**Hand-over after the customer visit: low-profile automated guided vehicle**

The customer assembles pumps and moves parts in racks with hand trucks. They want a low vehicle that drives under a rack, raises it, carries it to the line and turns it so the right side faces the fitter. We expect to sell 40 a year.

**The rack**
- Up to 500 kg with its load, 1.4 m square. When carried, its centre of mass is up to 0.8 m above the floor and within 60 mm of the rack's middle.
- Flat underside, 410 mm above the floor. The legs leave 1,250 mm clear both ways.
- Its feet must come at least 30 mm off the floor, within 6 s.
- A quarter turn relative to the vehicle in 5 s.

**The vehicle**
- Turns on the spot between the rack's legs and passes an 800 mm gate.
- At least 1 m/s loaded; 3% ramps; dips and humps of 10 mm along its length.
- No more than 180 kg, for the mezzanine hoist.
- Eight hours' work between charges, from a 230 V lead with an IEC C13 plug.
- People share the aisles, so ISO 3691-4 applies.
- A dead vehicle must be pushable by hand. A worn drive wheel must be changed with the bodywork on.
- Indoors, 5 to 40 °C, dusty, with some coolant spilled from the racks.

**Money**
Build cost below €18,000 each. Tooling for the whole vehicle may cost €10,000 at most.

**Who makes it**
We are a small machine builder with assembly, welding, machining and sheet-metal shops. Within a day's drive we have foundries, moulders, plastics formers, printing bureaus, gear cutters, rubber converters, platers, painters and electronics assemblers.

The designer's answer:

**What the rack asks of the height**

The rack's underside is at 410 mm. I set the lowered top at 396 mm, which leaves 14 mm to drive under. A 50 mm stroke then takes the feet 446 − 410 = 36 mm off the floor.

I plan on a 150 kg vehicle, so 650 kg or 6,380 N loaded. Starts, stops and bends are held to 0.8 m/s². The worst roll moment about the centre line is 500 × 0.8 × 0.8 = 320 N m from cornering, 4,905 × 0.06 = 294 N m from the offset load and about 24 N m from the vehicle: 638 N m.

**Keeping the drive wheels pressed down**

Two driven wheels on the middle axle let the vehicle turn on the spot. The usual companion is a castor at each corner, with the drives on springs. Starting takes 520 N plus about 290 N of rolling resistance (4.5%, cautious for small castors). At a friction of 0.4 the drives need about 2,000 N on them. Springs that strong would lift the empty vehicle, which weighs 1,470 N, off its castors. Front corner castors would also stand in the view of a scanner at the nose.

So the wheels form a diamond: two drives, and one castor on the centre line at each end, 308 mm from the axle. A rocker carries the front castor and both drives, pivoted 160 mm ahead of the axle. If the rear castor were fixed to the chassis, that pivot would give the drives 148/468 = 32% of the weight. With wheels 566 mm apart, that resists only 570 N m of roll, which is too little.

The rear castor therefore sits on a second rocker, whose nose pulls the first one's tail down through two links. The front pivots carry 230/390 = 59% of a centred load, and the drives get 48% at any payload. That resists about 860 N m, and an estimated 820 while braking. The rockers let the drives move 16 mm above or below the line of the castors.

Pivot pins are 32 mm C45 in bronze bushes. If the front pair takes all the roll while braking, one pin sees about 3.6 kN at 22 mm from the frame's face: 79 N m, or 25 MPa.

**Wheels and drives**

A 3% ramp needs 6,380 × (0.03 + 0.045) = 480 N, or 24 N m a wheel. A 400 W servo on a 25:1 planetary gearbox gives 1.27 × 25 × 0.9 = 28.6 N m and 1.26 m/s on a 200 mm wheel. Starting on the flat takes 40 N m against a peak of 80.

In a bend the outer wheel carries up to 1,520 + 638/0.566 = 2,650 N, and an estimated 3,000 N if the vehicle also speeds up. The gearbox's own bearings are rated for 400 kg, so the wheel bolts straight to its flange. The tread is cast polyurethane, 20 mm thick, on an aluminium hub. With four screws out, the wheel slides 12 mm outward, is lowered a little, comes 5 mm further out past the flange's pilot, and drops through an open notch in the base plate, with the cover on. The two motors leave 88 mm between them, where the floor camera looks down.

**Lifting 50 mm without height to spare**

A scissor lift with 400 mm arms that starts 60 mm high needs a push of about 5.2/0.15 = 35 kN. Three Tr20x4 screws, geared to one central pinion, need no such force and keep the table level.

Rack, table and carriage weigh about 5.2 kN. The 400 W servo, 10:1 gearbox and 40:80 gears give 11 kN at 10 mm/s. The 4° thread holds itself when greased, and the motor has a brake.

The offset load and a stop together tilt the carriage with about 480 N m. One screw then carries 4.4 kN and, in the opposite direction, is pulled with 0.9 kN. Each screw therefore runs in two opposed taper roller bearings. Three 25 mm guide posts on a 205 mm radius take the side loads and give the hard stops. The lift gearbox stands 88 mm high on the deck, under the carriage's open middle, and its motor clears the carriage by 8 mm at the lower stop.

**Turning the rack**

The rack's inertia is about 500 × (1.4² + 1.4²)/12 = 163 kg m². A quarter turn in 5 s needs 0.25 rad/s², or 41 N m plus friction. A 200 W servo, 50:1 gearbox and 5:1 ring gear give 0.64 × 50 × 5 × 0.75 = 120 N m. A sealed four-point slewing ring takes load and tilt within 30 mm of height. No cable crosses it, so the table turns without end.

**A chassis of plates**

At 40 a year, a steel weldment needs jigs, and machining after welding to align the pivots. A steel plate as stiff as a given aluminium one also weighs twice as much. I use 6061 plates, milled, screwed and dowelled: a 15 mm base, two 20 mm side frames and a 20 mm lift deck. The rack's weight goes from the deck through the frames to the pivots; the base plate carries electrics and ties the frames. Low walls and brackets are laser-cut, bent sheet, which needs no tooling.

**Cover within the tooling budget**

An injection mould for a cover 1.1 m long would exceed €10,000 by itself. The cover is ABS sheet formed over a single-sided tool; its flanks lean 11°, so it draws off. The nose mask and lamp housings are printed, and the side bands are formed.

The cover's collar leaves 5 mm round the load plate. A lip wipes that gap, and an apron under the plate keeps it closed over the whole stroke, against fingers and coolant.

**People in the aisle**

A 54 mm slot between base plate and cover gives the nose scanner 270° of view; a second scanner watches the tail. Each flank has a stop button. A stop brakes at 0.8 m/s², which takes 1.0 m from full speed, and then removes torque. Reversing and turning on the spot are limited to 0.3 m/s.

**Power and cables**

A 48 V, 30 Ah pack lies over the rear castor, with the charger and its C14 inlet on the left. Motor leads have slack at the rocker. The turntable's three leads cross the lift in a free half turn of 75 mm radius. A key switch feeds the wheel brakes from a standby pack, so a dead vehicle rolls.

**Assembly and service**

The walls go on the base plate, then the finished rocker, side frames, tail arms and pins. Wheels, electrics, rear castor and bridge follow, then the complete lift, slewing ring, battery, cover and table. For service the table comes off by ten screws. The cover's rail screws and plugs, and the lift's grease nipples, then lie open inside the collar.

**Check against the brief**

- Rack: 14 mm to drive under, met on an even floor with the four hoisting eye bolts unscrewed, since they reach 430 mm. A 10 mm hump under one castor and the drives lifts the table's edge by about 12 mm, so the customer must still say how even the floor is under the racks. Feet 36 mm up in 5 s, for 30 in 6: met.
- 500 kg at 0.8 m and 60 mm: met by calculation, 638 N m against about 820 while braking. Taller loads must be better centred.
- Quarter turn in 5 s: met by calculation.
- Turning circle 1,105 mm of 1,250 and width 700 mm of 800: met. The mask's lower tip stands 2.6 mm past the base plate, so it touches a wall first; the plate must grow by 3 mm at the nose.
- Speed 1.26 m/s for the 1 asked, 3% ramp, 10 mm unevenness: met by calculation.
- Mass: 150 kg planned, but the drawn volumes and listed units come to about 165, which adds 2% to the loads above. That is less than a tenth under 180, with screws and cables estimated, so it isn't shown yet: to be weighed.
- Eight hours: about 160 W × 8 h = 1,280 of 1,440 Wh. The margin is thin, to be tested. Aged to 80%, the pack holds only 1,152 Wh, so it must grow to 1,600.
- C13 charging lead and wheel change: met. Pushing by hand: to be tested.
- ISO 3691-4: to be tested. First the scanner fields round the rack's legs, the reach to stop buttons about 360 mm inside the rack's edge and the safety functions' performance levels have to be worked out.
- Temperature, dust and coolant: to be tested, once the heat under the closed cover at 40 °C is calculated.
- Build cost and tooling: not costed; quotes are needed before release. Plates without jigs, bent sheet, a single-sided forming tool and printed trim serve them.

Two weak spots remain. A forward stop on the brakes alone puts an estimated 3.3 kN on the front castor, close to its 350 kg rating, so a stronger castor must be chosen. The same stop in reverse can briefly unload that castor with up to about 330 kg aboard, which is why reversing is slow: from 0.3 m/s the centre of mass can rise by at most 0.3²/(2 × 9.81) = 0.005 m, or 5 mm, and tipping over takes 0.13²/(2 × 0.66) = 0.013 m, or 13 mm, as that centre, 0.66 m high, stays 0.13 m inside the line from a drive wheel to the rear castor even on a 3% ramp.

design.py (build123d, millimetres) builds the pieces and their assembly, and ends with product, the parts list, where each made piece names the folder of its shop programs. Its other words: bodies: what moves as one, the first standing still; joins: how the copies of a body hold; joints: a tree, each at 0 in the pose drawn; stops: copies that meet at the end of a range; loops: pins that close a linkage; couples: gears, screws, belts and cables; rolls: how it runs on the floor; cables: drawn only; order: each copy with the way it comes from, and how far; show: about six seconds of the product at work; along: threaded on before the wire is fixed; carries: the load of its use; yearly: how many are made in a year; spec: the ratings, loads, sizes and flows of such a product; drives: what moves each axis; tools: tool points with their payload. Part 1 of 4:

FILE: design.py
import functools
import math

from build123d import *

# The nose points to -x. The origin lies on the floor, midway between the drive wheels, under the turntable.

UP = (Align.CENTER, Align.CENTER, Align.MIN)
DOWN = (Align.CENTER, Align.CENTER, Align.MAX)
SIDES = (-1, 1)


def polar(r, angle, centre=(0, 0)):
    return (centre[0] + r * math.cos(math.radians(angle)), centre[1] + r * math.sin(math.radians(angle)))


def ring_of(r, count, start=0, centre=(0, 0)):
    return [polar(r, start + 360 * k / count, centre) for k in range(count)]


def grid_of(dx, dy, centre=(0, 0)):
    return [(centre[0] + a * dx / 2, centre[1] + b * dy / 2) for a in SIDES for b in SIDES]


def both_sides(points):
    return [(x, s * y) for s in SIDES for x, y in points]


# Shell: a leaning skirt, a round shoulder, and a crown that sweeps up to the collar
SKIRT_Z, DECK_Z, COLLAR_Z = 109, 333, 386
SHELL_TIP, SHELL_HALF, SHELL_END_R = 545, 347, 490
NOSE_CORNER_R, TAIL_CORNER_R = 130, 115
LEAN = 11
SHOULDER_R = 10
COLLAR_R = 287
CROWN_POWER, CROWN_RAMP = 3.5, 0.06
SEAM_ANGLE, SEAM_END_R, SEAM_D, SEAM_DEPTH = 45, 400, 1.5, 0.5  # on the diagonals, from the collar outward
SHELL_T, COLLAR_BORE = 4.5, 566
BOND = 0.1  # glue line
WIPER_T, WIPER_RIM, WIPER_HEEL, WIPER_PRESS = 1.2, 3.5, 3, 0.3  # in the collar's gap; its lip reaches 2 further in when free

# Nose mask and side bands
TRIM_TOP = 323
MASK_T, BAND_T, MASK_BEVEL, SEAM_BEVEL = 8, 3, 2.5, 1
MASK_EDGE = [(0, 112), (121, 168), (275, 201)]  # lower edge from the front: y, z
MASK_SEAM = [(-444, 237), (-460, 260)]  # its end from above: x, y
BAND_TOP = [(-340, 218), (-400, 222), (-439, 231)]  # trim line on the flank: x, and up from the skirt's rim
BAND_LOW = [(-454, 105), (-360, 107), (-260, 120)]
BAND_TIP = [(282, 213), (282, 218)]

# Headlights, in the plane that touches the shell at their middle
LAMP_Z, LAMP_ANGLE = 293, 25.2
LENS_SHAPE = [(-41, 13), (-44, -23), (44, -5), (42, 13)]
LENS_R, LENS_T, LENS_TOP = 3, 3, 10.5
BEZEL_SHAPE = [(-53, 25), (-59, -37), (57, -14), (54, 25)]
BEZEL_R, BEZEL_TOP = 8, 11.5
LAMP_WALL, LAMP_LEDGE, LAMP_FLOOR, LAMP_BACK = 2.5, 1.5, -3, -12
LAMP_HOLES, LAMP_HOLE_D, LAMP_CUP = (-26, 0, 26), 40, 2  # sawn into the shell behind the board
LAMP_BOARD, LAMP_BOARD_SCREWS, LAMP_PLUG = (76, 13), 67, (14, 10)
LAMP_BOARD_UP, LAMP_BOARD_TILT, BOARD_T, BOARD_CORNER = 2, 4, 1.6, 2
TAPPING_PILOT = 2.3

# Sensor recesses under the mask, seen from the front: y, z
RECESS_SHAPE = [(103, 149), (103, 129), (185, 129), (185, 175)]
RECESS_RIM = [(96, 154), (96, 121), (193, 121), (193, 184)]
RECESS_PROUD, RECESS_WALL, RECESS_R, RECESS_EDGE = 3, 2, 5, 1
RECESS_HOLES = [(113, 140, 32), (124, 142, 38), (140, 144, 40), (154, 151, 38), (158, 142, 40), (171, 155, 40), (176, 140, 32), (179, 166, 25)]  # sawn into the shell: y, z, d
RECESS_MOUTH = Plane((-513, -144, 145), z_dir=(-0.93, -0.31, 0.2))  # the funnel starts here
SENSOR_X, SENSOR_AT, SENSOR_FACE = -490, (137, 141), (46, 20)
SENSOR_SEAT, SENSOR_SCREWS = 10, 56

# Stop buttons
STOP_X, STOP_Z = -222, 281
PANEL_HOLE, PANEL_NOTCH, PANEL_LUG = 22.5, (3.3, 24.3), (3, 2.4, 1.6)  # IEC 60947-5-1: hole of 22.3, key notch 3.2 wide to 24.1, each +0.4 at most
STOP_COLLAR, STOP_COLLAR_H, STOP_HEAD, STOP_HEAD_H, STOP_RISE, STOP_LEGEND = 30, 15, 40, 13, 33, 25  # the collar seats on the rail behind the shell
BAND_HOLE, STOP_HOLE = STOP_COLLAR + 1, STOP_COLLAR + 2
STOP_TRAVEL, STOP_BEHIND = 4, 47


# Base plate
BASE_Z, BASE_T = 40, 15
BASE_TOP = BASE_Z + BASE_T
BASE_TIP, BASE_HALF, BASE_END_R, BASE_CORNER_R = 550, 350, 520, 120
NOTCH_X, NOTCH_Y, NOTCH_R = 120, 214, 10
NOTCH_STEP = (56, 204)  # clears the gearbox screws
CASTOR_WELLS, CAMERA_WINDOW = (170, 178), 40

# Lower walls: 2 mm steel, given by their outer faces
SHEET_T, SHEET_R, FOOT_W = 2, 2, 22
WALL_H, SCANNER_WALL_H, WELL_PLATE_H = 63, 60, 145  # their upper edges lie behind the skirt
SCANNER_WALL = [(-106, 312), (-120, 312), (-404, 28), (-404, -28), (-120, -312), (-106, -312)]
SCANNER_FEET = [(1, 180, 250), (3, 152, 222)]  # facet, from, to
SCANNER_WINDOWS, SCANNER_WINDOW = (-344, -160), (74, 52)
SIDE_WALL_X, SIDE_WALL_Y = (121, 412), 316
WALL_LIP = [(360, 22), (396, 11)]  # shuts the slot to the skirt and backs it: x, and width
TAIL_X, TAIL_BAY_X = 480, 452  # the wall and its controls stand back behind the tail scanner's half circle
TAIL_WALL_RIGHT = [(TAIL_BAY_X, 28), (TAIL_X, 62), (TAIL_X, 216), (465, 252), (414, 314)]  # past its corner
TAIL_WALL = [(x, -y) for x, y in TAIL_WALL_RIGHT[::-1]] + TAIL_WALL_RIGHT
TAIL_FEET, TAIL_NOTCH = [(1, 7.5, 31.5), (4, 7, 49), (7, 7.5, 31.5)], (12, 9)  # the notch takes the scanner's lead
LID_Z, LID_H, LID_GAP = 124, 34, 4  # shuts the tail's slot from above, up to the skirt
INLET_X, INLET_Z = 200, 85
INLET_CUT, INLET_SCREWS = (27.5, 20), 40  # IEC 60320 C14
TAIL_CONTROLS_Y, TAIL_CONTROL_Z = (162, 100, -100, -162), 86  # main switch, sounder, start button, brake release
BOOT_WALL, BOOT_GRIP, BOOT_L, BOOT_TAIL, BOOT_TAIL_L = 2.5, 1.1, 30, 10, 14
SWITCH_BEHIND, TERMINAL_DEPTH = 60, 4

# Drive wheels
WHEEL_D, WHEEL_W, WHEEL_Y = 200, 50, 258  # WHEEL_Y: the inner face
AXLE_Z = WHEEL_D / 2
TREAD_BEVEL = (5, 3)
HUB_D, HUB_DISH, HUB_DISH_H, HUB_BORE = 160, 148, 8, 60
HUB_POCKET, HUB_POCKET_H, HUB_PILOT_L, HUB_CAP_H = 144, 12, 5, 8
HUB_SCREWS = ring_of(50, 4, 45)
HUB_SINK, HUB_COUNTERBORE, HUB_COUNTERBORE_H = 34, 18, 17

# Rocker: it carries the drive units behind its pivot and the front castor ahead of it
PLATE_T = 20
PIVOT = (-160, 84)
PIN_D, BUSH_HEAD, BUSH_HEAD_L = 32, 48, 20
BUSH_D, PIN_FLANGE, PIN_FLANGE_T = 40, 52, 6
PIN_SCREWS = ring_of(21.5, 3, 90)
ARM_Y, SWING = 216, 3  # the arm's inner face, and degrees each way
ARM_TAIL, HORN_Z, HORN_TOP, THRUST_GAP = 108, 147, 182, 0.4
ARM_SHAPE = [(-187, 58, 24), (-70, 60, 20), (-42, 40, 30), (42, 40, 30), (62, 66, 20), (62, 122, 14), (ARM_TAIL, 126, 14), (ARM_TAIL, 158, 14),
             (-150, HORN_TOP, 40), (-360, HORN_TOP, 6), (-360, HORN_Z, 2), (-228, HORN_Z, 10), (-187, 126, 15)]
ARM_WINDOW = [(-122, 86, 8), (-78, 86, 8), (-78, 146, 8), (-150, 152, 8), (-150, 128, 8), (-122, 112, 12)]
HORN_SCREWS_X, HORN_DOWEL_X = (-345, -255), -300
CASTOR_BEAM_X = (-360, -240)

# Castors, on the centre line
CASTOR_X, CASTOR_D, CASTOR_W, CASTOR_TRAIL = 308, 100, 36, 30
CASTOR_H, CASTOR_PLATE, CASTOR_HOLES = 130, (100, 100, 5), (76, 76)

# Tail rocker: it carries the rear castor behind its pivot, and its nose pulls the rocker's tail down by two links.
# So the drive wheels get a share of both castors' loads, and the pull fades as a stop unloads the tail
TAIL_PIVOT, LINK_X, LINK_L, LINK_W, LINK_T = (230, 88), 92, 54, 24, 8
LINK_FOOT, LINK_TOP = (LINK_X, TAIL_PIVOT[1]), (LINK_X, TAIL_PIVOT[1] + LINK_L)
TAIL_SWING = SWING * (LINK_X - PIVOT[0]) / (TAIL_PIVOT[0] - LINK_X)
TAIL_BEAM_X, TAIL_SEAT_Z, TAIL_BEAM_SCREWS_X = (CASTOR_X - 50, CASTOR_X + 50), CASTOR_H + 3, (CASTOR_X - 34, CASTOR_X + 34)
TAIL_ARM_SHAPE = [(77, 73, 14), (170, 73, 20), (215, 61, 20), (245, 61, 20), (TAIL_BEAM_X[1], 98, 10), (TAIL_BEAM_X[1], TAIL_SEAT_Z, 2), (TAIL_BEAM_X[0], TAIL_SEAT_Z, 2),
                  (248, 116, 10), (205, 116, 20), (160, 103, 20), (77, 103, 14)]
STOP_PIN, STOP_PIN_D, STOP_PIN_L = (114, TAIL_PIVOT[1]), 12, 40  # hardened dowel, ISO 8734; it limits both rockers
STOP_PIN_SLIP, SET_SCREW_DEPTH = STOP_PIN_D + 0.03, 15  # a set screw from the arm's upper edge holds the pin
STOP_SLOT = (22, STOP_PIN_D + 2 * round((TAIL_PIVOT[0] - STOP_PIN[0]) * math.radians(TAIL_SWING), 1), 7)
LINK_SCREW_D, LINK_SCREW_L, LINK_SCREW_RELIEF, LINK_SCREW_HEAD = 10, 10, 2, (16, 7, 5)  # ISO 7379: shoulder, its relief, and the head with its height and key
LINK_SCREW_M, LINK_SCREW_B, LINK_SCREW_NECK = 8, 13, (6.25, 2.8)  # thread, its length, and its neck
LINK_BUSH_OD, LINK_BUSH_FLANGE, LINK_BUSH_WALL, LINK_PLAY = 12, 18, 1, 0.5
GUARD_HALF, GUARD_LOW, GUARD_GAP = CASTOR_WELLS[1] / 2 + 4, 115, 1  # the mudguard round the rear castor is low where the beam swings over it

# Side frames and the rear bridge
FRAME_Y, FRAME_TOP, FRAME_END = 193, 205, 428
FRAME_MID = FRAME_Y + PLATE_T / 2
BRIDGE_X, BRIDGE_Z, BRIDGE_T, BRIDGE_SCREWS_X = (230, FRAME_END), 165, 12, (239, 388)
BEAM_GAP_X = (TAIL_BEAM_X[0] - 10, TAIL_BEAM_X[1] + 10)
FRAME_SHAPE = [(-208, BASE_TOP, 2), (-62, BASE_TOP, 2), (-62, 160, 25), (62, 160, 25), (62, BASE_TOP, 2), (FRAME_END, BASE_TOP, 2), (FRAME_END, BRIDGE_Z, 2),
               (BEAM_GAP_X[1], BRIDGE_Z, 2), (BEAM_GAP_X[1], 114, 7), (BEAM_GAP_X[0], 120, 7), (BEAM_GAP_X[0], BRIDGE_Z, 2), (222, BRIDGE_Z, 7), (222, FRAME_TOP, 2),
               (-FRAME_END, FRAME_TOP, 2), (-FRAME_END, 180, 4), (-240, 172, 20), (-208, 140, 20)]
FRAME_WINDOWS = [[(120, 120, 12), (204, 120, 12), (204, 172, 12), (120, 172, 12)], [(-186, 128, 12), (-90, 104, 12), (-90, 172, 12), (-186, 172, 12)],
                 [(378, 90, 7), (412, 90, 7), (412, 126, 7), (378, 126, 7)]]
FRAME_FOOT_X, FRAME_FOOT_DOWELS_X = (-196, -90, 82, 180, 280, 400), (-116, 335)
DECK_SCREWS_X, DECK_DOWEL_X = (-215, -50, 50, 208), 165
PANEL_X, PANEL_T, PANEL_SCREWS_X = (-426, -276), 5, (-396, -290)
DOWEL = 8
DOWEL_PRESS = DOWEL - 0.02  # reamed under, in the piece that keeps the m6 pin
DOWEL_SLIP, DOWEL_SLOT = DOWEL + 0.03, DOWEL + 2  # the other piece drops over one pin with a round hole, and over the second with a slot

# Bulkheads under the shell's nose and tail, which bear a foot on the crown
BULKHEAD_T, BULKHEAD_TOP, BULKHEAD_HALF = 5, 323.5, 185
BULKHEAD_WINDOWS = [(-115, 262, 100, 84), (0, 262, 90, 84), (115, 262, 100, 84), (-92, 180, 116, 44), (92, 180, 116, 44)]  # y, z, width, height
BULKHEAD_SCREWS_Z = (192, 146)  # into the frames' ends, at nose and tail
EDGE_TRIM_L, EDGE_TRIM_GRIP, EDGE_TRIM_H = 340, 10, 7  # the crown presses its sponge in by about 1

# Servos and gearboxes
SERVO_SIDE, SERVO_PILOT, SERVO_SHAFT, SERVO_FLANGE_T = 60, 50, 14, 8
SERVO_SCREWS = ring_of(35, 4, 45)
SERVO_400_L, SERVO_200_L, BRAKE_L, ENCODER_L = 90, 70, 36, 22
WHEEL_RATIO, LIFT_RATIO, TURN_RATIO = 25, 10, 50
REDUCER_PILOT, REDUCER_D, REDUCER_BACK, REDUCER_FACE = 80, 116, 44, 34
REDUCER_SCREWS = ring_of(50, 6)
ANGLE_PILOT, ANGLE_SHAFT, ANGLE_SHOULDER, ANGLE_DROP, ANGLE_REACH, ANGLE_H = 50, 20, 4, 54, 64, 88
ANGLE_SCREWS = ring_of(35, 4, 45)

# Lift: three Tr20x4 screws, geared to one pinion, and three guide posts
STROKE, OVERTRAVEL, LEAD = 50, 4, 4  # the hard stops lie beyond both ends of the stroke
LIFT_DECK_TOP = FRAME_TOP + PLATE_T
LIFT_DECK_X, LIFT_DECK_EAR = (-240, 240), (130, 254)
LIFT_DECK_WINDOWS = [[(x, s * y, 10) for x, y in window] for s in SIDES for window in ([(-110, 118), (-205, 63), (-205, 155), (-110, 145)], [(174, 70), (222, 70), (222, 170), (174, 170)])]
GEAR_PAN = [(148, -191), (148, 191), (35, 191), (-208, 51), (-208, -51), (35, -191)]
PAN_H, PAN_T, PAN_FLANGES, PAN_SCREWS = 39, 1.5, (0, 3), both_sides([(162, 130), (-222, 30)])
LIFT_MODULE, LIFT_PINION_TEETH, SCREW_GEAR_TEETH, BACKLASH = 2, 40, 80, 0.15
LIFT_SCREW_ANGLES, POST_ANGLES = (60, 180, 300), (0, 120, 240)
LIFT_SCREWS = [polar(LIFT_MODULE * (LIFT_PINION_TEETH + SCREW_GEAR_TEETH) / 2, a) for a in LIFT_SCREW_ANGLES]
LIFT_SCREW_D, LIFT_SCREW_TOP, JOURNAL = 20, 362, 17
TAPER_OD, TAPER_T, TAPER_CUP, TAPER_CONE = 40, 13.25, 11, 12  # 30203 taper roller bearing
HOUSING_D, HOUSING_FLANGE, HOUSING_FLANGE_T, HOUSING_H, HOUSING_BORE, SEAL_ROOM = 52, 76, 8, 40, 34, 10
LOWER_SEAT, UPPER_SEAT = FRAME_TOP + SEAL_ROOM + TAPER_CUP, LIFT_DECK_TOP + HOUSING_H - SEAL_ROOM - TAPER_CUP
SPACER_D, SPACER_BORE, SPACER_L = 23, JOURNAL + 0.2, UPPER_SEAT - LOWER_SEAT + 2 * (TAPER_T - TAPER_CONE)
HOUSING_SCREWS = ring_of(32, 4, 45)
GEAR_Z, GEAR_W, GEAR_BOSS, GEAR_HOLES, GEAR_HOLE_D = 184, 16, 25, ring_of(50, 8, 22.5), 25
GEAR_L = LOWER_SEAT - TAPER_T - GEAR_Z
GEAR_KEY, PINION_KEY = (5, 2.3), (6, 2.8)  # DIN 6885: width, and depth in the hub
PINION_L, PINION_W, PINION_HUB = 38, 18, 36
END_WASHER_D, STOP_WASHER_D, WASHER_T = 28, 30, 8
NUT_D, NUT_FLANGE, NUT_FLANGE_T, NUT_L, NUT_SCREWS = 30, 54, 12, 40, ring_of(22, 4, 45)
POSTS = [polar(205, a) for a in POST_ANGLES]
POST_D, POST_SPIGOT, POST_FOOT, POST_FOOT_H, POST_L = 25, 20, 38, 7, 108
GUIDE_D, GUIDE_FLANGE, GUIDE_FLANGE_T, GUIDE_PILOT, GUIDE_RECESS, GUIDE_SCREWS = 40, 66, 12, 40, 33, ring_of(27, 4, 45)
GUIDE_Z, GUIDE_L = LIFT_DECK_TOP + POST_FOOT_H + OVERTRAVEL, POST_L - STROKE - 2 * OVERTRAVEL
CARRIAGE_Z, CARRIAGE_R, CARRIAGE_BORE, LOBE_R, EAR_R = 321, 160, 150, 36, 46
FLOAT = 1  # play round the nuts and two of the bushes, which find their place on screws and posts before they are tightened
# The limit switches trip 1.5 beyond the stroke: one loses the lower end of a guide bush at the top, the other meets its flange at the bottom.
LIMIT_AT, LIMIT_PAST, LIMIT_GAP, LIMIT_SCREWS = (205, 40), 1.5, 2, [(193, 54), (217, 54)]
LIMIT_Z = (GUIDE_Z + STROKE + LIMIT_PAST, CARRIAGE_Z - GUIDE_FLANGE_T - LIMIT_PAST)
GREASE_GROOVE = (6, 1)  # in each bronze bush, under its nipple: wide and deep

# Turntable: a slewing ring with outer teeth
RING_Z = CARRIAGE_Z + PLATE_T
RING_H, RING_STEP, RING_BORE, RING_RACE = 30, 5, 270, 307
TURN_MODULE, RING_TEETH, TURN_PINION_TEETH = 3, 120, 24
TURN_AXIS = (-TURN_MODULE * (RING_TEETH + TURN_PINION_TEETH) / 2, 0)
RING_SCREWS, RING_DOWELS = ring_of(144, 12, 15), ring_of(144, 2, 90)
TABLE_SCREWS, TABLE_DOWELS = ring_of(166, 10), ring_of(166, 2, 54)  # the screws lie in the gaps between the pads
HOME_AT, SENSOR_HOLE = polar(98, 205), 12.5  # the home target turns inside the lift screws, clear of their ends at any height

# Load plate and its pads
TABLE_Z = RING_Z + RING_H
TABLE_D, TABLE_EDGE_R = 556, 3
TABLE_RELIEF, TABLE_BOSS = 8, (170, 364)
PAD_T, PAD_CENTRE_R, PAD_RINGS, PAD_COUNT, PAD_ANGLE = 5, 57, [(66, 128), (138, 198), (208, 268)], 10, 32
EYE_BOLTS, EYE_SEAT, EYE_SEAT_H, EYE_CLEAR = ring_of(130, 4), 40, 6, 52  # for hoisting; they are unscrewed for work under racks
APRON_D, APRON_H, APRON_T, APRON_R, APRON_BORE, APRON_SCREWS = TABLE_D, STROKE + 2, 1.5, 4, 464, ring_of(248, 5, 90)

# Lidars
LIDAR_X, LIDAR_D, LIDAR_BASE_H, LIDAR_TOP_D, LIDAR_H = -464, 92, 13, 58, 54
LIDARS_AT, LIDAR_HOLES, LIDAR_SOCKET = [(LIDAR_X, 0), (502, 0)], ring_of(34, 4, 45), (16, 12)  # the second watches the tail

# Battery and the other electrical units: length, width and height, and where they stand
BATTERY, BATTERY_X, BATTERY_PAD, PAD_SQUEEZE = (176, 340, 140), 335, 3, 0.5
STRAP_W, STRAP_SCREWS, BATTERY_SOCKET_Z = 70, grid_of(44, 374), 85
DRIVE, DRIVES_AT = (100, 76, 34), [(-125, -105), (-125, 105), (130, -105), (130, 105)]
CONVERTER, CONVERTER_AT = (90, 64, 32), (-135, 0)
BUS_BLOCK, BUS_BLOCK_AT = (70, 44, 36), (154, 0)
SOFT_START, SOFT_START_AT = (70, 60, 30), (250, 130)
CHOPPER, CHOPPER_AT = (70, 60, 44), (250, -130)
STANDBY, STANDBY_AT = (70, 60, 40), (365, -130)
RELAY, RELAY_AT = (60, 30, 30), (140, -45)
BUFFER, BUFFER_AT = (64, 32, 44), (-135, -162)
JUNCTION, TAIL_JUNCTION_AT, COVER_JUNCTION_AT = (76, 40, 24), (365, 130), (0, 268)
CAMERA, CAMERA_AT = (60, 56, 48), (0, 0)
CHARGER, CHARGER_AT = (150, 52, 108), (344, -266)
CONTACTOR, CONTACTORS_AT = (46, 46, 58), [(282, 270), (181, 270)]
FUSE, FUSE_AT = (64, 28, 34), (374, 254)
CONTROL_FUSE, CONTROL_FUSE_AT = (40, 20, 26), (374, 281)
PANEL_MID = sum(PANEL_X) / 2
COMPUTER, COMPUTER_AT = (120, 140, 54), (PANEL_MID, -110)
SAFETY, SAFETY_AT = (120, 70, 54), (PANEL_MID, 10)
BOARD, BOARD_AT, BOARD_SCREWS = (110, 80), (PANEL_MID, 120), grid_of(100, 70)
BOARD_PLUGS = {"supply": (46, -12), "computer": (-24, -30), "safety": (14, -30), "drives": (22, 30), "cover": (-8, 30), "tail": (-30, 30)}
EAR, EAR_T = 14, 3
EARTH_AT = (234, FOOT_W - 8 - SIDE_WALL_Y)  # on the foot of the wall that carries the inlet

# Rails that carry the shell on the lift deck
RAIL_L, RAIL_T, RAIL_Y, RAIL_H = 520, 3, 230, 93
RAIL_SCREWS, RAIL_HOLE = [(x, 244) for x in (-115, -70, 70, 115)], 10  # the shell shifts 2 each way, to centre its collar on the table
SHELL_SCREWS_X, SHELL_SCREW_Z, SHELL_SINK, SHELL_SCREW_PLAY = (-150, -50, 50, 150), 309, 9, 5.5  # under the side bands; the rail's wide holes let the shell grow with heat

# Keys of the screw gears, standoffs of the interface board, and pillars of the middle cable run and the lift's loop
PARALLEL_KEY_B = 5  # width
PARALLEL_KEY_H = 5  # height
PARALLEL_KEY_L = 16  # length over the round ends
PARALLEL_KEY_CHAMFER = 0.3  # chamfer of the long edges
STANDOFF_H, PILLAR_H, LOOP_PILLAR_H = 10, 70, 50
STANDOFF, PILLAR, LOOP_PILLAR = (3, STANDOFF_H, 5.5, 6, 6), (5, PILLAR_H, 8, 8, 12), (5, LOOP_PILLAR_H, 8, 8, 12)  # thread, length, across flats, stud, depth of the female thread

# Seals of the lift's bearings, grease nipples and the rails' washers
SHAFT_SEAL_D = 25  # shaft diameter
SHAFT_SEAL_OD = 40  # outer diameter, of the housing's bore
SHAFT_SEAL_W = 7  # width
GREASE_NIPPLE_D = 6  # thread, major diameter
GREASE_NIPPLE_DEEP = 5.5  # length of the thread
GREASE_NIPPLE_AF = 7  # hexagon, across flats
GREASE_NIPPLE_BODY = 3  # height of the hexagon
GREASE_NIPPLE_ANGLE = 0  # the head's lean from the thread's axis
GREASE_NIPPLE_Z = 3  # height at which the head's axis leaves the thread's
GREASE_NIPPLE_OUT = 0  # along the head's axis to its foot
GREASE_NIPPLE_HEAD = 6.5  # diameter of the head's bead, which the coupler grips
RAIL_WASHER = (6.4, 17, 3)  # DIN 7349: hole, outer diameter, thickness

# Cable clips, and the lock washer of the earth screw
CLIP, WIDE_CLIP = 12, 16  # diameters of the bundles
P_CLIPS = {CLIP: (13.5, 19.5, 5.93, 289), WIDE_CLIP: (16, 22, 7, 294)}  # from the bundle's axis to the screw and to the legs' end, straight rubber, rubber round the loop
P_CLIP_W = 12  # width of the steel band
P_CLIP_T = 0.8  # thickness of the band
P_CLIP_LINER = 1.5  # thickness of the rubber under the band
P_CLIP_BEND = 1.5  # inner radius of the upper leg's bend
P_CLIP_HOLE = 5.3  # screw hole
P_CLIP_WIDE = 14.4  # width over the rubber
SPRING_WASHER_OD = 7.6  # outer diameter, greatest
SPRING_WASHER_S = 0.9  # thickness, pressed flat
SPRING_WASHER_B = 1.5  # width of the section
CLIP_LEGS = 2 * P_CLIP_T + 0.2
# Their screws: x and z on the side frames, x and y on the plates, y and z on the nose bulkhead
FRAME_CLIP_SCREWS, LOW_CLIP_SCREW, OUTER_CLIP_SCREW = [(90, 138), (-76, 138), (-205, 164)], (300, 90), (222, 152)
DECK_CLIP_SCREW, RISER_CLIP_SCREW, COVER_CLIP_SCREW = (-162, -178), (-222, 114), (-180, 182)
PILLARS, LIDAR_CLIP_SCREW = [(68, 14), (-60, 14)], (13, 190)
# The turntable's three leads lie in a free half turn between a pillar under the carriage and one on the deck. At mid-stroke it is level; the stroke only twists it, 25 up and down.
LOOP_R, LOOP_LEAD, CARRIAGE_PILLAR = 75, 16, (-66, -52)
DECK_PILLAR = (CARRIAGE_PILLAR[0], CARRIAGE_PILLAR[1] - 2 * LOOP_R)
SADDLE, SADDLE_RISE, SADDLE_Z, SADDLE_BEARINGS, SADDLES_X = (10, 24, 1.5), 9, 245, (243, 204, 180, 156, 117), (-290, -130)  # glued into the cover

# Metric screws: pitch, clearance hole, counterbore
METRIC = {3: (0.5, 3.4, 6.5), 4: (0.7, 4.5, 8), 5: (0.8, 5.5, 10), 6: (1, 6.6, 11), 8: (1.25, 9, 15), 10: (1.5, 11, 18), 12: (1.75, 13.5, 20)}
LEAD_IN = 0.5


# ---------------------------------------------------------------- features that many pieces share

def at(x, y, z, way=(0, 0, 1), x_dir=None):
    """A place whose z axis points along way."""
    return Plane((x, y, z), x_dir or ((0, 1, 0) if abs(way[0]) > 0.9 else (1, 0, 0)), way).location


def moved(points, centre):
    return [(x + centre[0], y + centre[1]) for x, y in points]


def round_each(centres, points):
    return [p for centre in centres for p in moved(points, centre)]


def outline(corners):
    """A polygon from corners (x, y) or (x, y, radius)."""
    area = sum(a[0] * b[1] - a[1] * b[0] for a, b in zip(corners, corners[1:] + corners[:1]))
    with BuildSketch(mode=Mode.PRIVATE) as shape:
        Polygon(*[c[:2] for c in (corners if area > 0 else corners[::-1])], align=None)
        for x, y, r in [c for c in corners if len(c) > 2]:
            fillet(shape.vertices().sort_by_distance((x, y, 0))[0], r)
    return shape.sketch


def rounded(points, r, grow=0.0):
    """A convex outline with round corners, grown all round."""
    with BuildSketch(mode=Mode.PRIVATE) as shape:
        add(outline([(*p, r) for p in points]))
        if grow:
            offset(amount=grow)
    return shape.sketch


def strip(path, t=SHEET_T, r=SHEET_R):
    """The section of a bent sheet that lies to the left of a path."""
    ways = [(Vector(b) - Vector(a)).normalized() for a, b in zip(path, path[1:])]
    right, left = [], []
    for point, before, after in zip(path, [ways[0], *ways], [*ways, ways[-1]]):
        across = Vector(0, 0, 1).cross(before + after) * (t / (1 + before.dot(after)))
        turn = before.cross(after).Z
        radii = [(), ()] if abs(turn) < 1e-6 else [(r + t,), (r,)] if turn > 0 else [(r,), (r + t,)]
        right.append((*point, *radii[0]))
        left.append((point[0] + across.X, point[1] + across.Y, *radii[1]))
    return outline(right + left[::-1])


def turned(steps):
    """A solid of revolution from its half section: corners (diameter, z) or (diameter, z, chamfer)."""
    with BuildPart(mode=Mode.PRIVATE) as solid:
        with BuildSketch(Plane.XZ) as half:
            add(outline([(c[0] / 2, c[1]) for c in steps]))
            for d, z, size in [c for c in steps if len(c) > 2]:
                chamfer(half.vertices().sort_by_distance((d / 2, z, 0))[0], size)
        revolve(axis=Axis.Z)
    return solid.part


def through(points, d):
    with Locations(*points):
        Cylinder(d / 2, 400, mode=Mode.SUBTRACT)


def counterbored(points, size, z, way=(0, 0, 1)):
    with Locations(*[at(x, y, z, way) for x, y in points]):
        CounterBoreHole(METRIC[size][1] / 2, METRIC[size][2] / 2, size + 1, 60)


def seats(points, d, thickness):
    """Bores through a plate, with a lead-in on both faces."""
    edge = d + 2 * LEAD_IN
    with Locations(*points):
        add(turned([(0, 0), (edge, 0), (d, LEAD_IN), (d, thickness - LEAD_IN), (edge, thickness), (0, thickness)]), mode=Mode.SUBTRACT)


def dowel_holes(points):
    """A round hole for the first dowel, and for the second a slot that points at the first."""
    (x0, y0), (x1, y1) = points
    through(points[:1], DOWEL_SLIP)
    dowel_slots(points[1:], math.degrees(math.atan2(y1 - y0, x1 - x0)))


def dowel_slots(points, angle):
    with BuildSketch(mode=Mode.PRIVATE) as slots:
        with Locations(*points):
            SlotOverall(DOWEL_SLOT, DOWEL_SLIP, rotation=angle)
    extrude(slots.sketch, amount=PLATE_T, mode=Mode.SUBTRACT)


def keyed_holes(places):
    """Panel holes of 22 mm controls, the key notch toward +y."""
    with Locations(*places):
        Cylinder(PANEL_HOLE / 2, 12, mode=Mode.SUBTRACT)
        Box(PANEL_NOTCH[0], PANEL_NOTCH[1] - PANEL_HOLE / 2, 12, align=(Align.CENTER, Align.MIN, Align.CENTER), mode=Mode.SUBTRACT)


def nipple_seat(d, z):
    """Where a grease nipple stands on a round piece, toward +x."""
    return at(d / 2, 0, z, (1, 0, 0))


def nipple_hole(seat, wall):
    with Locations(seat):
        Cylinder(GREASE_NIPPLE_D / 2, wall + 1, align=DOWN, mode=Mode.SUBTRACT)


def grease_way(seat, bore):
    """A nipple's thread, and the groove that it feeds in a bush's bore."""
    width, depth = GREASE_GROOVE
    nipple_hole(seat, seat.position.X - bore / 2)
    with Locations((0, 0, seat.position.Z)):
        Cylinder(bore / 2 + depth, width, mode=Mode.SUBTRACT)


def blind_hole(d, depth, tapped=True):
    """Drill size and full depth of a blind hole that is tapped or reamed to depth."""
    return (round(d - METRIC[d][0] + 0.01, 1), depth + 4) if tapped else (round(d - 0.2, 1), depth + 0.5)


def blind(places, d, depth, tapped=True):
    core, deep = blind_hole(d, depth, tapped)
    with Locations(*places):
        add(turned([(0, 0), (d, 0), (d, -depth), (core, -depth), (core, -deep), (0, -deep - 0.3 * core)]), mode=Mode.SUBTRACT)


def teeth(module, count):
    """The outline of an involute spur gear, 20 degrees, with a tooth on +x."""
    pitch, pressure = module * count / 2, math.radians(20)
    base, root, tip = pitch * math.cos(pressure), pitch - 1.25 * module, pitch + module
    involute = lambda a: math.tan(a) - a
    half = lambda r: math.degrees((math.pi * module / 2 - BACKLASH) / (2 * pitch) + involute(pressure) - involute(math.acos(min(base / r, 1))))
    form = max(base, pitch - module)
    flank_rs = (form, (form + tip) / 2, tip)
    foot = half(form) + math.degrees(0.2 * module / root)
    edges = []
    for k in range(count):
        a, step = 360 * k / count, 360 / count
        rise, fall = [[polar(r, a + s * half(r)) for r in flank_rs] for s in SIDES]
        edges += [Edge.make_line(polar(root, a - foot), rise[0]), Edge.make_three_point_arc(*rise), Edge.make_three_point_arc(rise[2], polar(tip, a), fall[2]),
                  Edge.make_three_point_arc(*fall[::-1]), Edge.make_line(fall[0], polar(root, a + foot)), Edge.make_line(polar(root, a + foot), polar(root, a + step - foot))]
    return Face(Wire(edges))


def keyway(bore, key):
    Box(bore / 2 + key[1], key[0], 200, align=(Align.MIN, Align.CENTER, Align.CENTER), mode=Mode.SUBTRACT)


def ears(size, centres):
    """Where the two screws of an electrical unit go."""
    return [(x + s * (size[0] + EAR) / 2, y) for x, y in centres for s in SIDES]


def facet(path, k, along, z=0):
    """The plane across a wall's facet k: x points into the vehicle, y up."""
    way = (Vector(path[k + 1]) - Vector(path[k])).normalized()
    return Plane(Vector(path[k]) + way * along + Vector(0, 0, z), Vector(0, 0, 1).cross(way), way)


def foot_screws(path, feet):
    spots = [facet(path, k, along).from_local_coords((FOOT_W - 8, 0, 0)) for k, a, b in feet for along in sorted({a + 12, b - 12})]
    return [(p.X, p.Y) for p in spots]


def on_frames(xs):
    return both_sides([(x, FRAME_MID) for x in xs])


SIDE_WALL_FOOT = (SIDE_WALL_X[0] + 30, SIDE_WALL_X[1])
SIDE_WALL_SCREWS = [(x, SIDE_WALL_Y - FOOT_W + 8) for x in (165, 280, 395)]
WELL_PLATE_Y = (ARM_Y + PLATE_T + 2, SIDE_WALL_Y - SHEET_T - 0.5)
WELL_PLATE_SCREWS = [(SIDE_WALL_X[0] + FOOT_W - 8, y) for y in (WELL_PLATE_Y[0] + 15, WELL_PLATE_Y[1] - 15)]
GUARD = [(GUARD_GAP / 2, -GUARD_HALF), (GUARD_HALF, -GUARD_HALF), (GUARD_HALF, GUARD_HALF), (GUARD_GAP / 2, GUARD_HALF)]
GUARD_FEET = [(1, 7, 31), (1, 2 * GUARD_HALF - 31, 2 * GUARD_HALF - 7)]
GUARD_SCREWS = [(CASTOR_X + s * x, y) for s in SIDES for x, y in foot_screws(GUARD, GUARD_FEET)]
LIDAR_SCREWS = round_each(LIDARS_AT, LIDAR_HOLES)
WALL_SCREWS = foot_screws(SCANNER_WALL, SCANNER_FEET) + foot_screws(TAIL_WALL, TAIL_FEET) + both_sides(SIDE_WALL_SCREWS) + both_sides(WELL_PLATE_SCREWS)
BASE_UNIT_SCREWS = [*ears(DRIVE, DRIVES_AT), *ears(CONVERTER, [CONVERTER_AT]), *ears(BUS_BLOCK, [BUS_BLOCK_AT]), *ears(CAMERA, [CAMERA_AT]),
                    *ears(CHARGER, [CHARGER_AT]), *ears(CONTACTOR, CONTACTORS_AT), *ears(FUSE, [FUSE_AT]), *ears(CONTROL_FUSE, [CONTROL_FUSE_AT]),
                    *ears(SOFT_START, [SOFT_START_AT]), *ears(CHOPPER, [CHOPPER_AT]), *ears(STANDBY, [STANDBY_AT]), *ears(JUNCTION, [TAIL_JUNCTION_AT]),
                    *ears(RELAY, [RELAY_AT]), *ears(BUFFER, [BUFFER_AT])]
PANEL_UNIT_SCREWS = [*ears(COMPUTER, [COMPUTER_AT]), *ears(SAFETY, [SAFETY_AT])]
ARM_MID = ARM_Y + PLATE_T / 2
TAIL_BEAM_SCREWS, TAIL_BEAM_DOWELS = both_sides([(x, ARM_MID) for x in TAIL_BEAM_SCREWS_X]), both_sides([(CASTOR_X, ARM_MID)])
FRAME_DOWELS = [[(x, s * FRAME_MID) for x in FRAME_FOOT_DOWELS_X] for s in SIDES]
BASE_M5_HOLES = [*WALL_SCREWS, *GUARD_SCREWS, *PILLARS]
FRAME_M5_HOLES = [*round_each([PIVOT, TAIL_PIVOT], PIN_SCREWS), *FRAME_CLIP_SCREWS, LOW_CLIP_SCREW, OUTER_CLIP_SCREW]
DECK_M5_HOLES = [*round_each(LIFT_SCREWS, HOUSING_SCREWS), *LIMIT_SCREWS, *PAN_SCREWS, DECK_PILLAR, DECK_CLIP_SCREW, RISER_CLIP_SCREW, COVER_CLIP_SCREW]
JUNCTION_SCREWS = ears(JUNCTION, [COVER_JUNCTION_AT])
TAIL_CONTROLS = [at(TAIL_X, y, TAIL_CONTROL_Z, (1, 0, 0)) for y in TAIL_CONTROLS_Y]
PIVOT_NIPPLE = nipple_seat(BUSH_HEAD, BUSH_HEAD_L / 2)
HOUSING_NIPPLE = nipple_seat(HOUSING_D, HOUSING_FLANGE_T + GREASE_NIPPLE_D)
GUIDE_NIPPLE = nipple_seat(GUIDE_D, GUIDE_Z + GUIDE_L / 2 - CARRIAGE_Z)


# ---------------------------------------------------------------- chassis

def make_base_plate():
    with BuildPart() as plate:
        with BuildSketch() as shape:
            with BuildLine():
                add(plan(BASE_TIP, BASE_HALF, BASE_END_R, (BASE_CORNER_R, BASE_CORNER_R)))
            make_face()
            half = [(NOTCH_X, BASE_HALF + 10), (NOTCH_X, NOTCH_Y, NOTCH_R), (NOTCH_STEP[0] + 12, NOTCH_Y, NOTCH_R), (NOTCH_STEP[0] - 6, NOTCH_STEP[1], NOTCH_R)]
            for side in SIDES:
                add(outline([(x, side * y, *r) for x, y, *r in half + [(-x, y, *r) for x, y, *r in half[::-1]]]), mode=Mode.SUBTRACT)
            fillet([v for v in shape.vertices() if abs(abs(v.X) - NOTCH_X) < 0.1 and abs(v.Y) > BASE_HALF - 0.1], 5)
        extrude(amount=BASE_T)
        for way, well in zip(SIDES, CASTOR_WELLS):
            through([(way * CASTOR_X, 0)], well)
        through([CAMERA_AT], CAMERA_WINDOW)
        counterbored(on_frames(FRAME_FOOT_X), 8, 0, (0, 0, -1))
        counterbored(LIDAR_SCREWS, 4, 0, (0, 0, -1))
        for dowels in FRAME_DOWELS:
            dowel_holes(dowels)
        through(BASE_M5_HOLES, 5)
        through([*BASE_UNIT_SCREWS, EARTH_AT], 4)
    return plate.part


def frame_edge_holes():
    """Blind holes in a side frame's edges: (places, size, depth, tapped)."""
    down = lambda xs, z: [at(x, z, PLATE_T / 2, (0, 1, 0)) for x in xs]
    up = lambda xs: [at(x, BASE_TOP, PLATE_T / 2, (0, -1, 0)) for x in xs]
    return [(up(FRAME_FOOT_X) + down(DECK_SCREWS_X, FRAME_TOP) + down(BRIDGE_SCREWS_X, BRIDGE_Z), 8, 18, True),
            (up(FRAME_FOOT_DOWELS_X) + down([DECK_DOWEL_X], FRAME_TOP), DOWEL_PRESS, 14, False),
            (down(PANEL_SCREWS_X, FRAME_TOP), 5, 14, True),
            ([at(way * FRAME_END, z, PLATE_T / 2, (way, 0, 0)) for way, z in zip(SIDES, BULKHEAD_SCREWS_Z)], 6, 18, True)]


def make_side_frame():
    with BuildPart() as frame:
        with BuildSketch():
            add(outline(FRAME_SHAPE))
            for window in FRAME_WINDOWS:
                add(outline(window), mode=Mode.SUBTRACT)
            with Locations(STOP_PIN):
                RectangleRounded(*STOP_SLOT, mode=Mode.SUBTRACT)
        extrude(amount=PLATE_T)
        seats([PIVOT, TAIL_PIVOT], PIN_D, PLATE_T)
        through(FRAME_M5_HOLES, 5)
        for holes in frame_edge_holes():
            blind(*holes)
    return frame.part


def make_rear_bridge():
    """Ties the frames, carries the battery and roofs the rear castor's well."""
    with BuildPart() as bridge:
        with BuildSketch():
            with Locations((sum(BRIDGE_X) / 2, 0)):
                RectangleRounded(BRIDGE_X[1] - BRIDGE_X[0], 2 * (FRAME_Y + PLATE_T), 5)
            with Locations(*both_sides([(sum(BRIDGE_X) / 2, 136)])):
                RectangleRounded(120, 64, 15, mode=Mode.SUBTRACT)
        extrude(amount=BRIDGE_T)
        through(on_frames(BRIDGE_SCREWS_X), METRIC[8][1])
        through(moved(STRAP_SCREWS, (BATTERY_X, 0)), 6)
    return bridge.part


def make_bulkhead():
    """One piece for nose and tail, drawn in y and z."""
    half = [(FRAME_Y + PLATE_T, CASTOR_H, 4), (FRAME_Y + PLATE_T, FRAME_TOP, 20), (BULKHEAD_HALF, BULKHEAD_TOP, 10)]
    with BuildPart() as bulkhead:
        with BuildSketch():
            add(outline(half + [(-y, z, r) for y, z, r in half[::-1]]))
            for y, z, width, height in BULKHEAD_WINDOWS:
                with Locations((y, z)):
                    RectangleRounded(width, height, 12, mode=Mode.SUBTRACT)
        extrude(amount=BULKHEAD_T)
        through([(s * FRAME_MID, z) for s in SIDES for z in BULKHEAD_SCREWS_Z], METRIC[6][1])
        through([LIDAR_CLIP_SCREW], 5)
    return bulkhead.part


def add_feet(path, feet):
    """Tabs bent in from a wall's lower edge, each between two reliefs."""
    bend = SHEET_R + SHEET_T
    for k, a, b in feet:
        extrude(facet(path, k, a - SHEET_T) * outline([(-1, -1), (bend, -1), (bend, bend + 2), (-1, bend + 2)]), amount=b - a + 2 * SHEET_T, mode=Mode.SUBTRACT)
        extrude(facet(path, k, a) * strip([(0, bend + 3), (0, 0), (FOOT_W, 0)]), amount=b - a)
    through(foot_screws(path, feet), METRIC[5][1])


def oval(width, height):
    """A four-centre oval."""
    a, b = width / 2, height / 2
    small = 0.75 * b
    great = (a * a + b * b - 2 * a * small) / (2 * (b - small))
    meet = Vector(a - small, 0) + Vector(a - small, great - b).normalized() * small
    marks = [(meet.X, -meet.Y), (a, 0), (meet.X, meet.Y), (0, b), (-meet.X, meet.Y), (-a, 0), (-meet.X, -meet.Y), (0, -b), (meet.X, -meet.Y)]
    return Face(Wire([Edge.make_three_point_arc(*marks[k:k + 3]) for k in range(0, 8, 2)]))


def make_scanner_wall():
    (x0, y0), (x1, y1) = SCANNER_WALL[3:5]
    with BuildPart() as wall:
        extrude(strip(SCANNER_WALL), amount=SCANNER_WALL_H)
        add_feet(SCANNER_WALL, SCANNER_FEET)
        for side in SIDES:
            for x in SCANNER_WINDOWS:
                y = side * (y0 + (x - x0) * (y1 - y0) / (x1 - x0))
                extrude(Plane((x, y, PIVOT[1] - BASE_TOP), (1, -side, 0), (1, side, 0)) * oval(*SCANNER_WINDOW), amount=5, both=True, mode=Mode.SUBTRACT)
    return wall.part


def make_tail_wall():
    with BuildPart() as wall:
        extrude(strip(TAIL_WALL), amount=WALL_H)
        add_feet(TAIL_WALL, TAIL_FEET)
        keyed_holes([Pos(0, 0, -BASE_TOP) * place for place in TAIL_CONTROLS])
        with BuildSketch(Plane.YZ.offset(TAIL_BAY_X)):
            with Locations((0, WALL_H)):
                RectangleRounded(TAIL_NOTCH[0], 2 * TAIL_NOTCH[1], 4)
        extrude(amount=-SHEET_T, mode=Mode.SUBTRACT)
    return wall.part


def make_tail_lid():
    """Hangs on the tail bulkhead's screws, and keeps fingers from reaching over the tail wall."""
    back, half = FRAME_END + BULKHEAD_T, FRAME_Y + PLATE_T
    with BuildPart() as lid:
        extrude(Plane.XZ * strip([(back, LID_H), (back, 0), (SHELL_TIP, 0)]), amount=half, both=True)
        with Locations((SHELL_TIP - SHELL_END_R, 0)):
            Cylinder(SHELL_END_R - skirt_inset(LID_Z, -SHELL_T - LID_GAP), LID_H, align=UP, mode=Mode.INTERSECT)
        with Locations(*[at(back, s * FRAME_MID, BULKHEAD_SCREWS_Z[1] - LID_Z, (1, 0, 0)) for s in SIDES]):
            Cylinder(METRIC[6][1] / 2, 10, mode=Mode.SUBTRACT)
    return lid.part

def make_mudguard():
    """Half of the box round the rear castor, from the base plate up to the bridge."""
    with BuildPart() as guard:
        extrude(strip(GUARD), amount=BRIDGE_Z - BASE_TOP - GUARD_GAP)
        with BuildSketch(Plane.XZ):
            with Locations((0, GUARD_LOW - BASE_TOP)):
                RectangleRounded(BEAM_GAP_X[1] - BEAM_GAP_X[0], BRIDGE_Z, 6, align=(Align.CENTER, Align.MIN))
        extrude(amount=GUARD_HALF, both=True, mode=Mode.SUBTRACT)
        add_feet(GUARD, GUARD_FEET)
    return guard.part


def side_wall(side):
    (x0, x1), bend = SIDE_WALL_X, SHEET_R + SHEET_T
    path, lip = [(x0, -SIDE_WALL_Y), (x1, -SIDE_WALL_Y)], WALL_H - SHEET_T
    (_, wide), (end, _) = WALL_LIP
    with BuildPart() as wall:
        extrude(strip(path), amount=WALL_H - bend - 2)
        extrude(facet(path, 0, 0) * strip([(-wide, lip), (0, lip), (0, lip - bend - 3)]), amount=end - x0)
        extrude(outline([(x, -SIDE_WALL_Y - y) for x, y in [*WALL_LIP, (end, wide)]]), amount=WALL_H, mode=Mode.SUBTRACT)
        with Locations((SIDE_WALL_FOOT[0] - SHEET_T, -SIDE_WALL_Y, 0)):
            Box(x1, 2 * bend, 2 * bend + 4, align=(Align.MIN, Align.CENTER, Align.CENTER), mode=Mode.SUBTRACT)
        extrude(facet(path, 0, SIDE_WALL_FOOT[0] - x0) * strip([(0, bend + 3), (0, 0), (FOOT_W, 0)]), amount=x1 - SIDE_WALL_FOOT[0])
        through([(x, -y) for x, y in SIDE_WALL_SCREWS], METRIC[5][1])
        if side > 0:
            mirror(about=Plane.XZ, mode=Mode.REPLACE)
    return wall.part


def make_left_wall():
    with BuildPart() as wall:
        add(side_wall(-1))
        with BuildSketch(Plane(at(INLET_X, -SIDE_WALL_Y, INLET_Z - BASE_TOP, (0, -1, 0)))):
            RectangleRounded(*INLET_CUT, 1.5)
            with GridLocations(INLET_SCREWS, 0, 2, 1):
                Circle(METRIC[3][1] / 2)
        extrude(amount=-SHEET_T, mode=Mode.SUBTRACT)
        through([EARTH_AT], METRIC[4][1])
    return wall.part


def make_right_wall():
    return side_wall(1)


def make_well_plate():
    """Shuts the wheel well up to the tyre's top, and keeps its spray off the charger and the contactors."""
    length = WELL_PLATE_Y[1] - WELL_PLATE_Y[0]
    with BuildPart() as plate:
        extrude(Plane.XZ * strip([(0, WELL_PLATE_H), (0, 0), (FOOT_W, 0)]), amount=length / 2, both=True)
        through([(x - SIDE_WALL_X[0], y - sum(WELL_PLATE_Y) / 2) for x, y in WELL_PLATE_SCREWS], METRIC[5][1])
    return plate.part


def make_battery_tray():
    half = BATTERY[0] / 2 + SHEET_T + SHEET_R
    with BuildPart() as tray:
        extrude(Plane.XZ * strip([(-half, 24), (-half, 0), (half, 0), (half, 24)]), amount=FRAME_Y + 2, both=True)
        through(STRAP_SCREWS, METRIC[6][1])
    return tray.part


def make_battery_strap():
    half, high, end = BATTERY[1] / 2 + SHEET_T + 0.5, BATTERY[2] + BATTERY_PAD - PAD_SQUEEZE, FRAME_Y + 2
    path = [(-end, 0), (-half + SHEET_T, 0), (-half + SHEET_T, high), (half - SHEET_T, high), (half - SHEET_T, 0), (end, 0)]
    with BuildPart() as strap:
        extrude(Plane.YZ * strip(path), amount=STRAP_W / 2, both=True)
        through(STRAP_SCREWS, METRIC[6][1])
    return strap.part


def make_battery_pad():
    with BuildPart() as pad:
        with BuildSketch():
            RectangleRounded(STRAP_W - 4, BATTERY[1] - 20, 4)
        extrude(amount=BATTERY_PAD)
    return pad.part


def make_electrical_panel():
    with BuildPart() as panel:
        with BuildSketch():
            with Locations((PANEL_MID, 0)):
                RectangleRounded(PANEL_X[1] - PANEL_X[0], 2 * (FRAME_Y + PLATE_T), 8)
        extrude(amount=PANEL_T)
        through(on_frames(PANEL_SCREWS_X), METRIC[5][1])
        through(PANEL_UNIT_SCREWS, 4)
        through(moved(BOARD_SCREWS, BOARD_AT), 3)
    return panel.part


def shell_screws(side):
    return [flank(x, SHELL_SCREW_Z, side).location for x in SHELL_SCREWS_X]


def make_shell_rail():
    """Carries the shell, a stop button and the cover's junction box; one piece for both flanks."""
    wall, down = lambda z: SHELL_HALF - skirt_inset(LIFT_DECK_TOP + z, -SHELL_T), Pos(0, 0, -LIFT_DECK_TOP)
    with BuildPart() as rail:
        extrude(Plane.YZ * strip([(RAIL_Y, 0), (wall(0), 0), (wall(RAIL_H), RAIL_H)], RAIL_T, RAIL_T), amount=RAIL_L / 2, both=True)
        through(RAIL_SCREWS, RAIL_HOLE)
        through(JUNCTION_SCREWS, METRIC[4][1])
        keyed_holes([down * flank(s * STOP_X, STOP_Z, 1).offset(-SHELL_T).location for s in SIDES])
        with Locations(*[down * place for place in shell_screws(1)]):
            Cylinder(SHELL_SCREW_PLAY / 2, 20, mode=Mode.SUBTRACT)
    return rail.part


# ---------------------------------------------------------------- rocker and wheels

def on_edge(xs, z):
    """Places on an arm's upper edge."""
    return [at(x, z, PLATE_T / 2, (0, 1, 0)) for x in xs]


def make_rocker_arm():
    with BuildPart() as arm:
        with BuildSketch():
            add(outline(ARM_SHAPE))
            add(outline(ARM_WINDOW), mode=Mode.SUBTRACT)
        extrude(amount=PLATE_T)
        seats([PIVOT], BUSH_D, PLATE_T)
        seats([(0, AXLE_Z)], REDUCER_PILOT, PLATE_T)
        through(moved(REDUCER_SCREWS, (0, AXLE_Z)), METRIC[6][1])
        through([LINK_TOP], LINK_SCREW_M)
        for xs, d in ((HORN_SCREWS_X, METRIC[8][1]), ([HORN_DOWEL_X], DOWEL_PRESS)):
            with Locations(*on_edge(xs, HORN_TOP)):
                Cylinder(d / 2, HORN_TOP - HORN_Z, align=DOWN, mode=Mode.SUBTRACT)
    return arm.part


TAIL_ARM_HOLES = [(on_edge(TAIL_BEAM_SCREWS_X, TAIL_SEAT_Z), 8, 21, True), (on_edge([CASTOR_X], TAIL_SEAT_Z), DOWEL_PRESS, 14, False)]
SET_SCREW_SEAT = on_edge(STOP_PIN[:1], STOP_PIN[1] + SET_SCREW_DEPTH)[0]


def make_tail_arm():
    with BuildPart() as arm:
        with BuildSketch():
            add(outline(TAIL_ARM_SHAPE))
        extrude(amount=PLATE_T)
        seats([TAIL_PIVOT], BUSH_D, PLATE_T)
        through([LINK_FOOT], LINK_SCREW_M)
        through([STOP_PIN], STOP_PIN_SLIP)
        with Locations(SET_SCREW_SEAT):
            Cylinder(3, SET_SCREW_DEPTH, align=DOWN, mode=Mode.SUBTRACT)
        for holes in TAIL_ARM_HOLES:
            blind(*holes)
    return arm.part


def castor_beam(xs, castor_x, dowel_x, rebate_z):
    """The arms stand in its rebates, against shoulders that set them parallel and at their distance."""
    middle, width = sum(xs) / 2, xs[1] - xs[0]
    with BuildPart() as beam:
        with BuildSketch():
            with Locations((middle, 0)):
                RectangleRounded(width, 2 * (ARM_Y + PLATE_T), 4)
            with Locations(*both_sides([(middle, 145)])):
                RectangleRounded(width - 64, 100, 15, mode=Mode.SUBTRACT)
        extrude(amount=PLATE_T)
        through(grid_of(*CASTOR_HOLES, (castor_x, 0)), 8)
        dowel_slots(both_sides([(dowel_x, ARM_MID)]), 90)
        with Locations(*[(middle, s * ARM_MID, rebate_z - CASTOR_H) for s in SIDES]):
            Box(width, PLATE_T, PLATE_T, align=UP, mode=Mode.SUBTRACT)
    return beam.part


def make_castor_beam():
    with BuildPart() as beam:
        add(castor_beam(CASTOR_BEAM_X, -CASTOR_X, HORN_DOWEL_X, HORN_Z))
        through(both_sides([(x, ARM_MID) for x in HORN_SCREWS_X]), 8)
    return beam.part


def make_tail_beam():
    with BuildPart() as beam:
        add(castor_beam(TAIL_BEAM_X, CASTOR_X, CASTOR_X, TAIL_SEAT_Z - PLATE_T))
        through(TAIL_BEAM_SCREWS, METRIC[8][1])
    return beam.part


LINK_EYES = [(0, 0), (0, LINK_L)]


def make_rocker_link():
    with BuildPart() as link:
        with BuildSketch():
            SlotCenterPoint((0, LINK_L / 2), LINK_EYES[1], LINK_W)
        extrude(amount=LINK_T)
        through(LINK_EYES, LINK_BUSH_OD)
    return link.part


def make_pivot_bush():
    """Pressed into the arm; its inner end is the thrust face."""
    inner, press = FRAME_Y + THRUST_GAP - ARM_Y, BUSH_D + 0.07
    with BuildPart() as bush:
        add(turned([(PIN_D, inner, 0.8), (press, inner, 0.8), (press, 0), (BUSH_HEAD, 0), (BUSH_HEAD, BUSH_HEAD_L, 1), (PIN_D, BUSH_HEAD_L, 0.5)]))
        grease_way(PIVOT_NIPPLE, PIN_D)
    return bush.part


PIN_L = ARM_Y + PLATE_T + BUSH_HEAD_L - FRAME_Y
PIN_SEAT, PIN_JOURNAL, PIN_SEAT_L = PIN_D - 0.02, PIN_D - 0.1, PLATE_T - 1  # the bush closes by 0.03 as it is pressed in


def make_pivot_pin():
    with BuildPart() as pin:
        add(turned([(0, -PIN_FLANGE_T), (PIN_FLANGE, -PIN_FLANGE_T, 0.5), (PIN_FLANGE, 0), (PIN_SEAT, 0), (PIN_SEAT, PIN_SEAT_L - 1), (PIN_JOURNAL, PIN_SEAT_L),
                    (PIN_JOURNAL, PIN_L, 1), (0, PIN_L)]))
        with Locations(*PIN_SCREWS):
            Cylinder(METRIC[5][1] / 2, PIN_FLANGE_T, align=DOWN, mode=Mode.SUBTRACT)
    return pin.part


def make_wheel_hub():
    face = WHEEL_W - HUB_DISH_H
    with BuildPart() as hub:
        add(turned([(HUB_BORE, HUB_POCKET_H, 1), (HUB_POCKET, HUB_POCKET_H, 2), (HUB_POCKET, 0, 1), (HUB_D, 0), (HUB_D, WHEEL_W), (HUB_DISH, WHEEL_W, 3),
                    (HUB_DISH, face, 3), (HUB_BORE, face, 0.5)]))
        with Locations(*[(x, y, face) for x, y in HUB_SCREWS]):
            CounterBoreHole(METRIC[10][1] / 2, HUB_COUNTERBORE / 2, HUB_COUNTERBORE_H)
            Cone(HUB_COUNTERBORE / 2, HUB_SINK / 2, (HUB_SINK - HUB_COUNTERBORE) / 2, align=DOWN, mode=Mode.SUBTRACT)
    return hub.part


def make_tread():
    # Polyurethane of 93 Shore A, hot cast onto the blasted and primed rim of the hub
    down, back = TREAD_BEVEL
    with BuildPart() as tread:
        add(turned([(HUB_D, 0), (WHEEL_D - 2 * down, 0), (WHEEL_D, back), (WHEEL_D, WHEEL_W - back), (WHEEL_D - 2 * down, WHEEL_W), (HUB_D, WHEEL_W)]))
    return tread.part


# ---------------------------------------------------------------- lift and turntable

def make_lift_deck():
    (x0, x1), y, (ear_x, ear_y) = LIFT_DECK_X, FRAME_Y + PLATE_T, LIFT_DECK_EAR
    half = [(x1, y, 8), (ear_x, y, 10), (ear_x, ear_y, 8), (-ear_x, ear_y, 8), (-ear_x, y, 10), (x0, y, 8)]
    with BuildPart() as deck:
        with BuildSketch():
            add(outline(half + [(x, -y, r) for x, y, r in half[::-1]]))
            for window in LIFT_DECK_WINDOWS:
                add(outline(window), mode=Mode.SUBTRACT)
        extrude(amount=PLATE_T)
        seats(LIFT_SCREWS, HOUSING_D, PLATE_T)
        seats([(0, 0)], ANGLE_PILOT, PLATE_T)
        seats(POSTS, POST_SPIGOT, PLATE_T)
        counterbored(ANGLE_SCREWS, 6, 0, (0, 0, -1))
        through(on_frames(DECK_SCREWS_X), METRIC[8][1])
        dowel_holes(on_frames([DECK_DOWEL_X]))
        through(DECK_M5_HOLES, 5)
        through(both_sides(RAIL_SCREWS), 6)
    return deck.part


def make_gear_pan():
    """Shuts the lift's gears in under the deck, and keeps their grease off the electrics."""
    bend, path, top = PAN_T + SHEET_R, GEAR_PAN + GEAR_PAN[:1], PAN_H - PAN_T
    with BuildPart() as pan:
        with BuildSketch():
            add(outline(GEAR_PAN))
            offset(amount=-bend, kind=Kind.INTERSECTION)
        extrude(amount=PAN_T)
        for k, (a, b) in enumerate(zip(path, path[1:])):
            rim = [(-FOOT_W, top), (0, top)] if k in PAN_FLANGES else [(0, PAN_H - 0.5)]
            extrude(facet(path, k, bend + 1) * strip([*rim, (0, 0), (bend + 1, 0)], PAN_T), amount=math.dist(a, b) - 2 * (bend + 1))
        through(PAN_SCREWS, METRIC[5][1])
    return pan.part
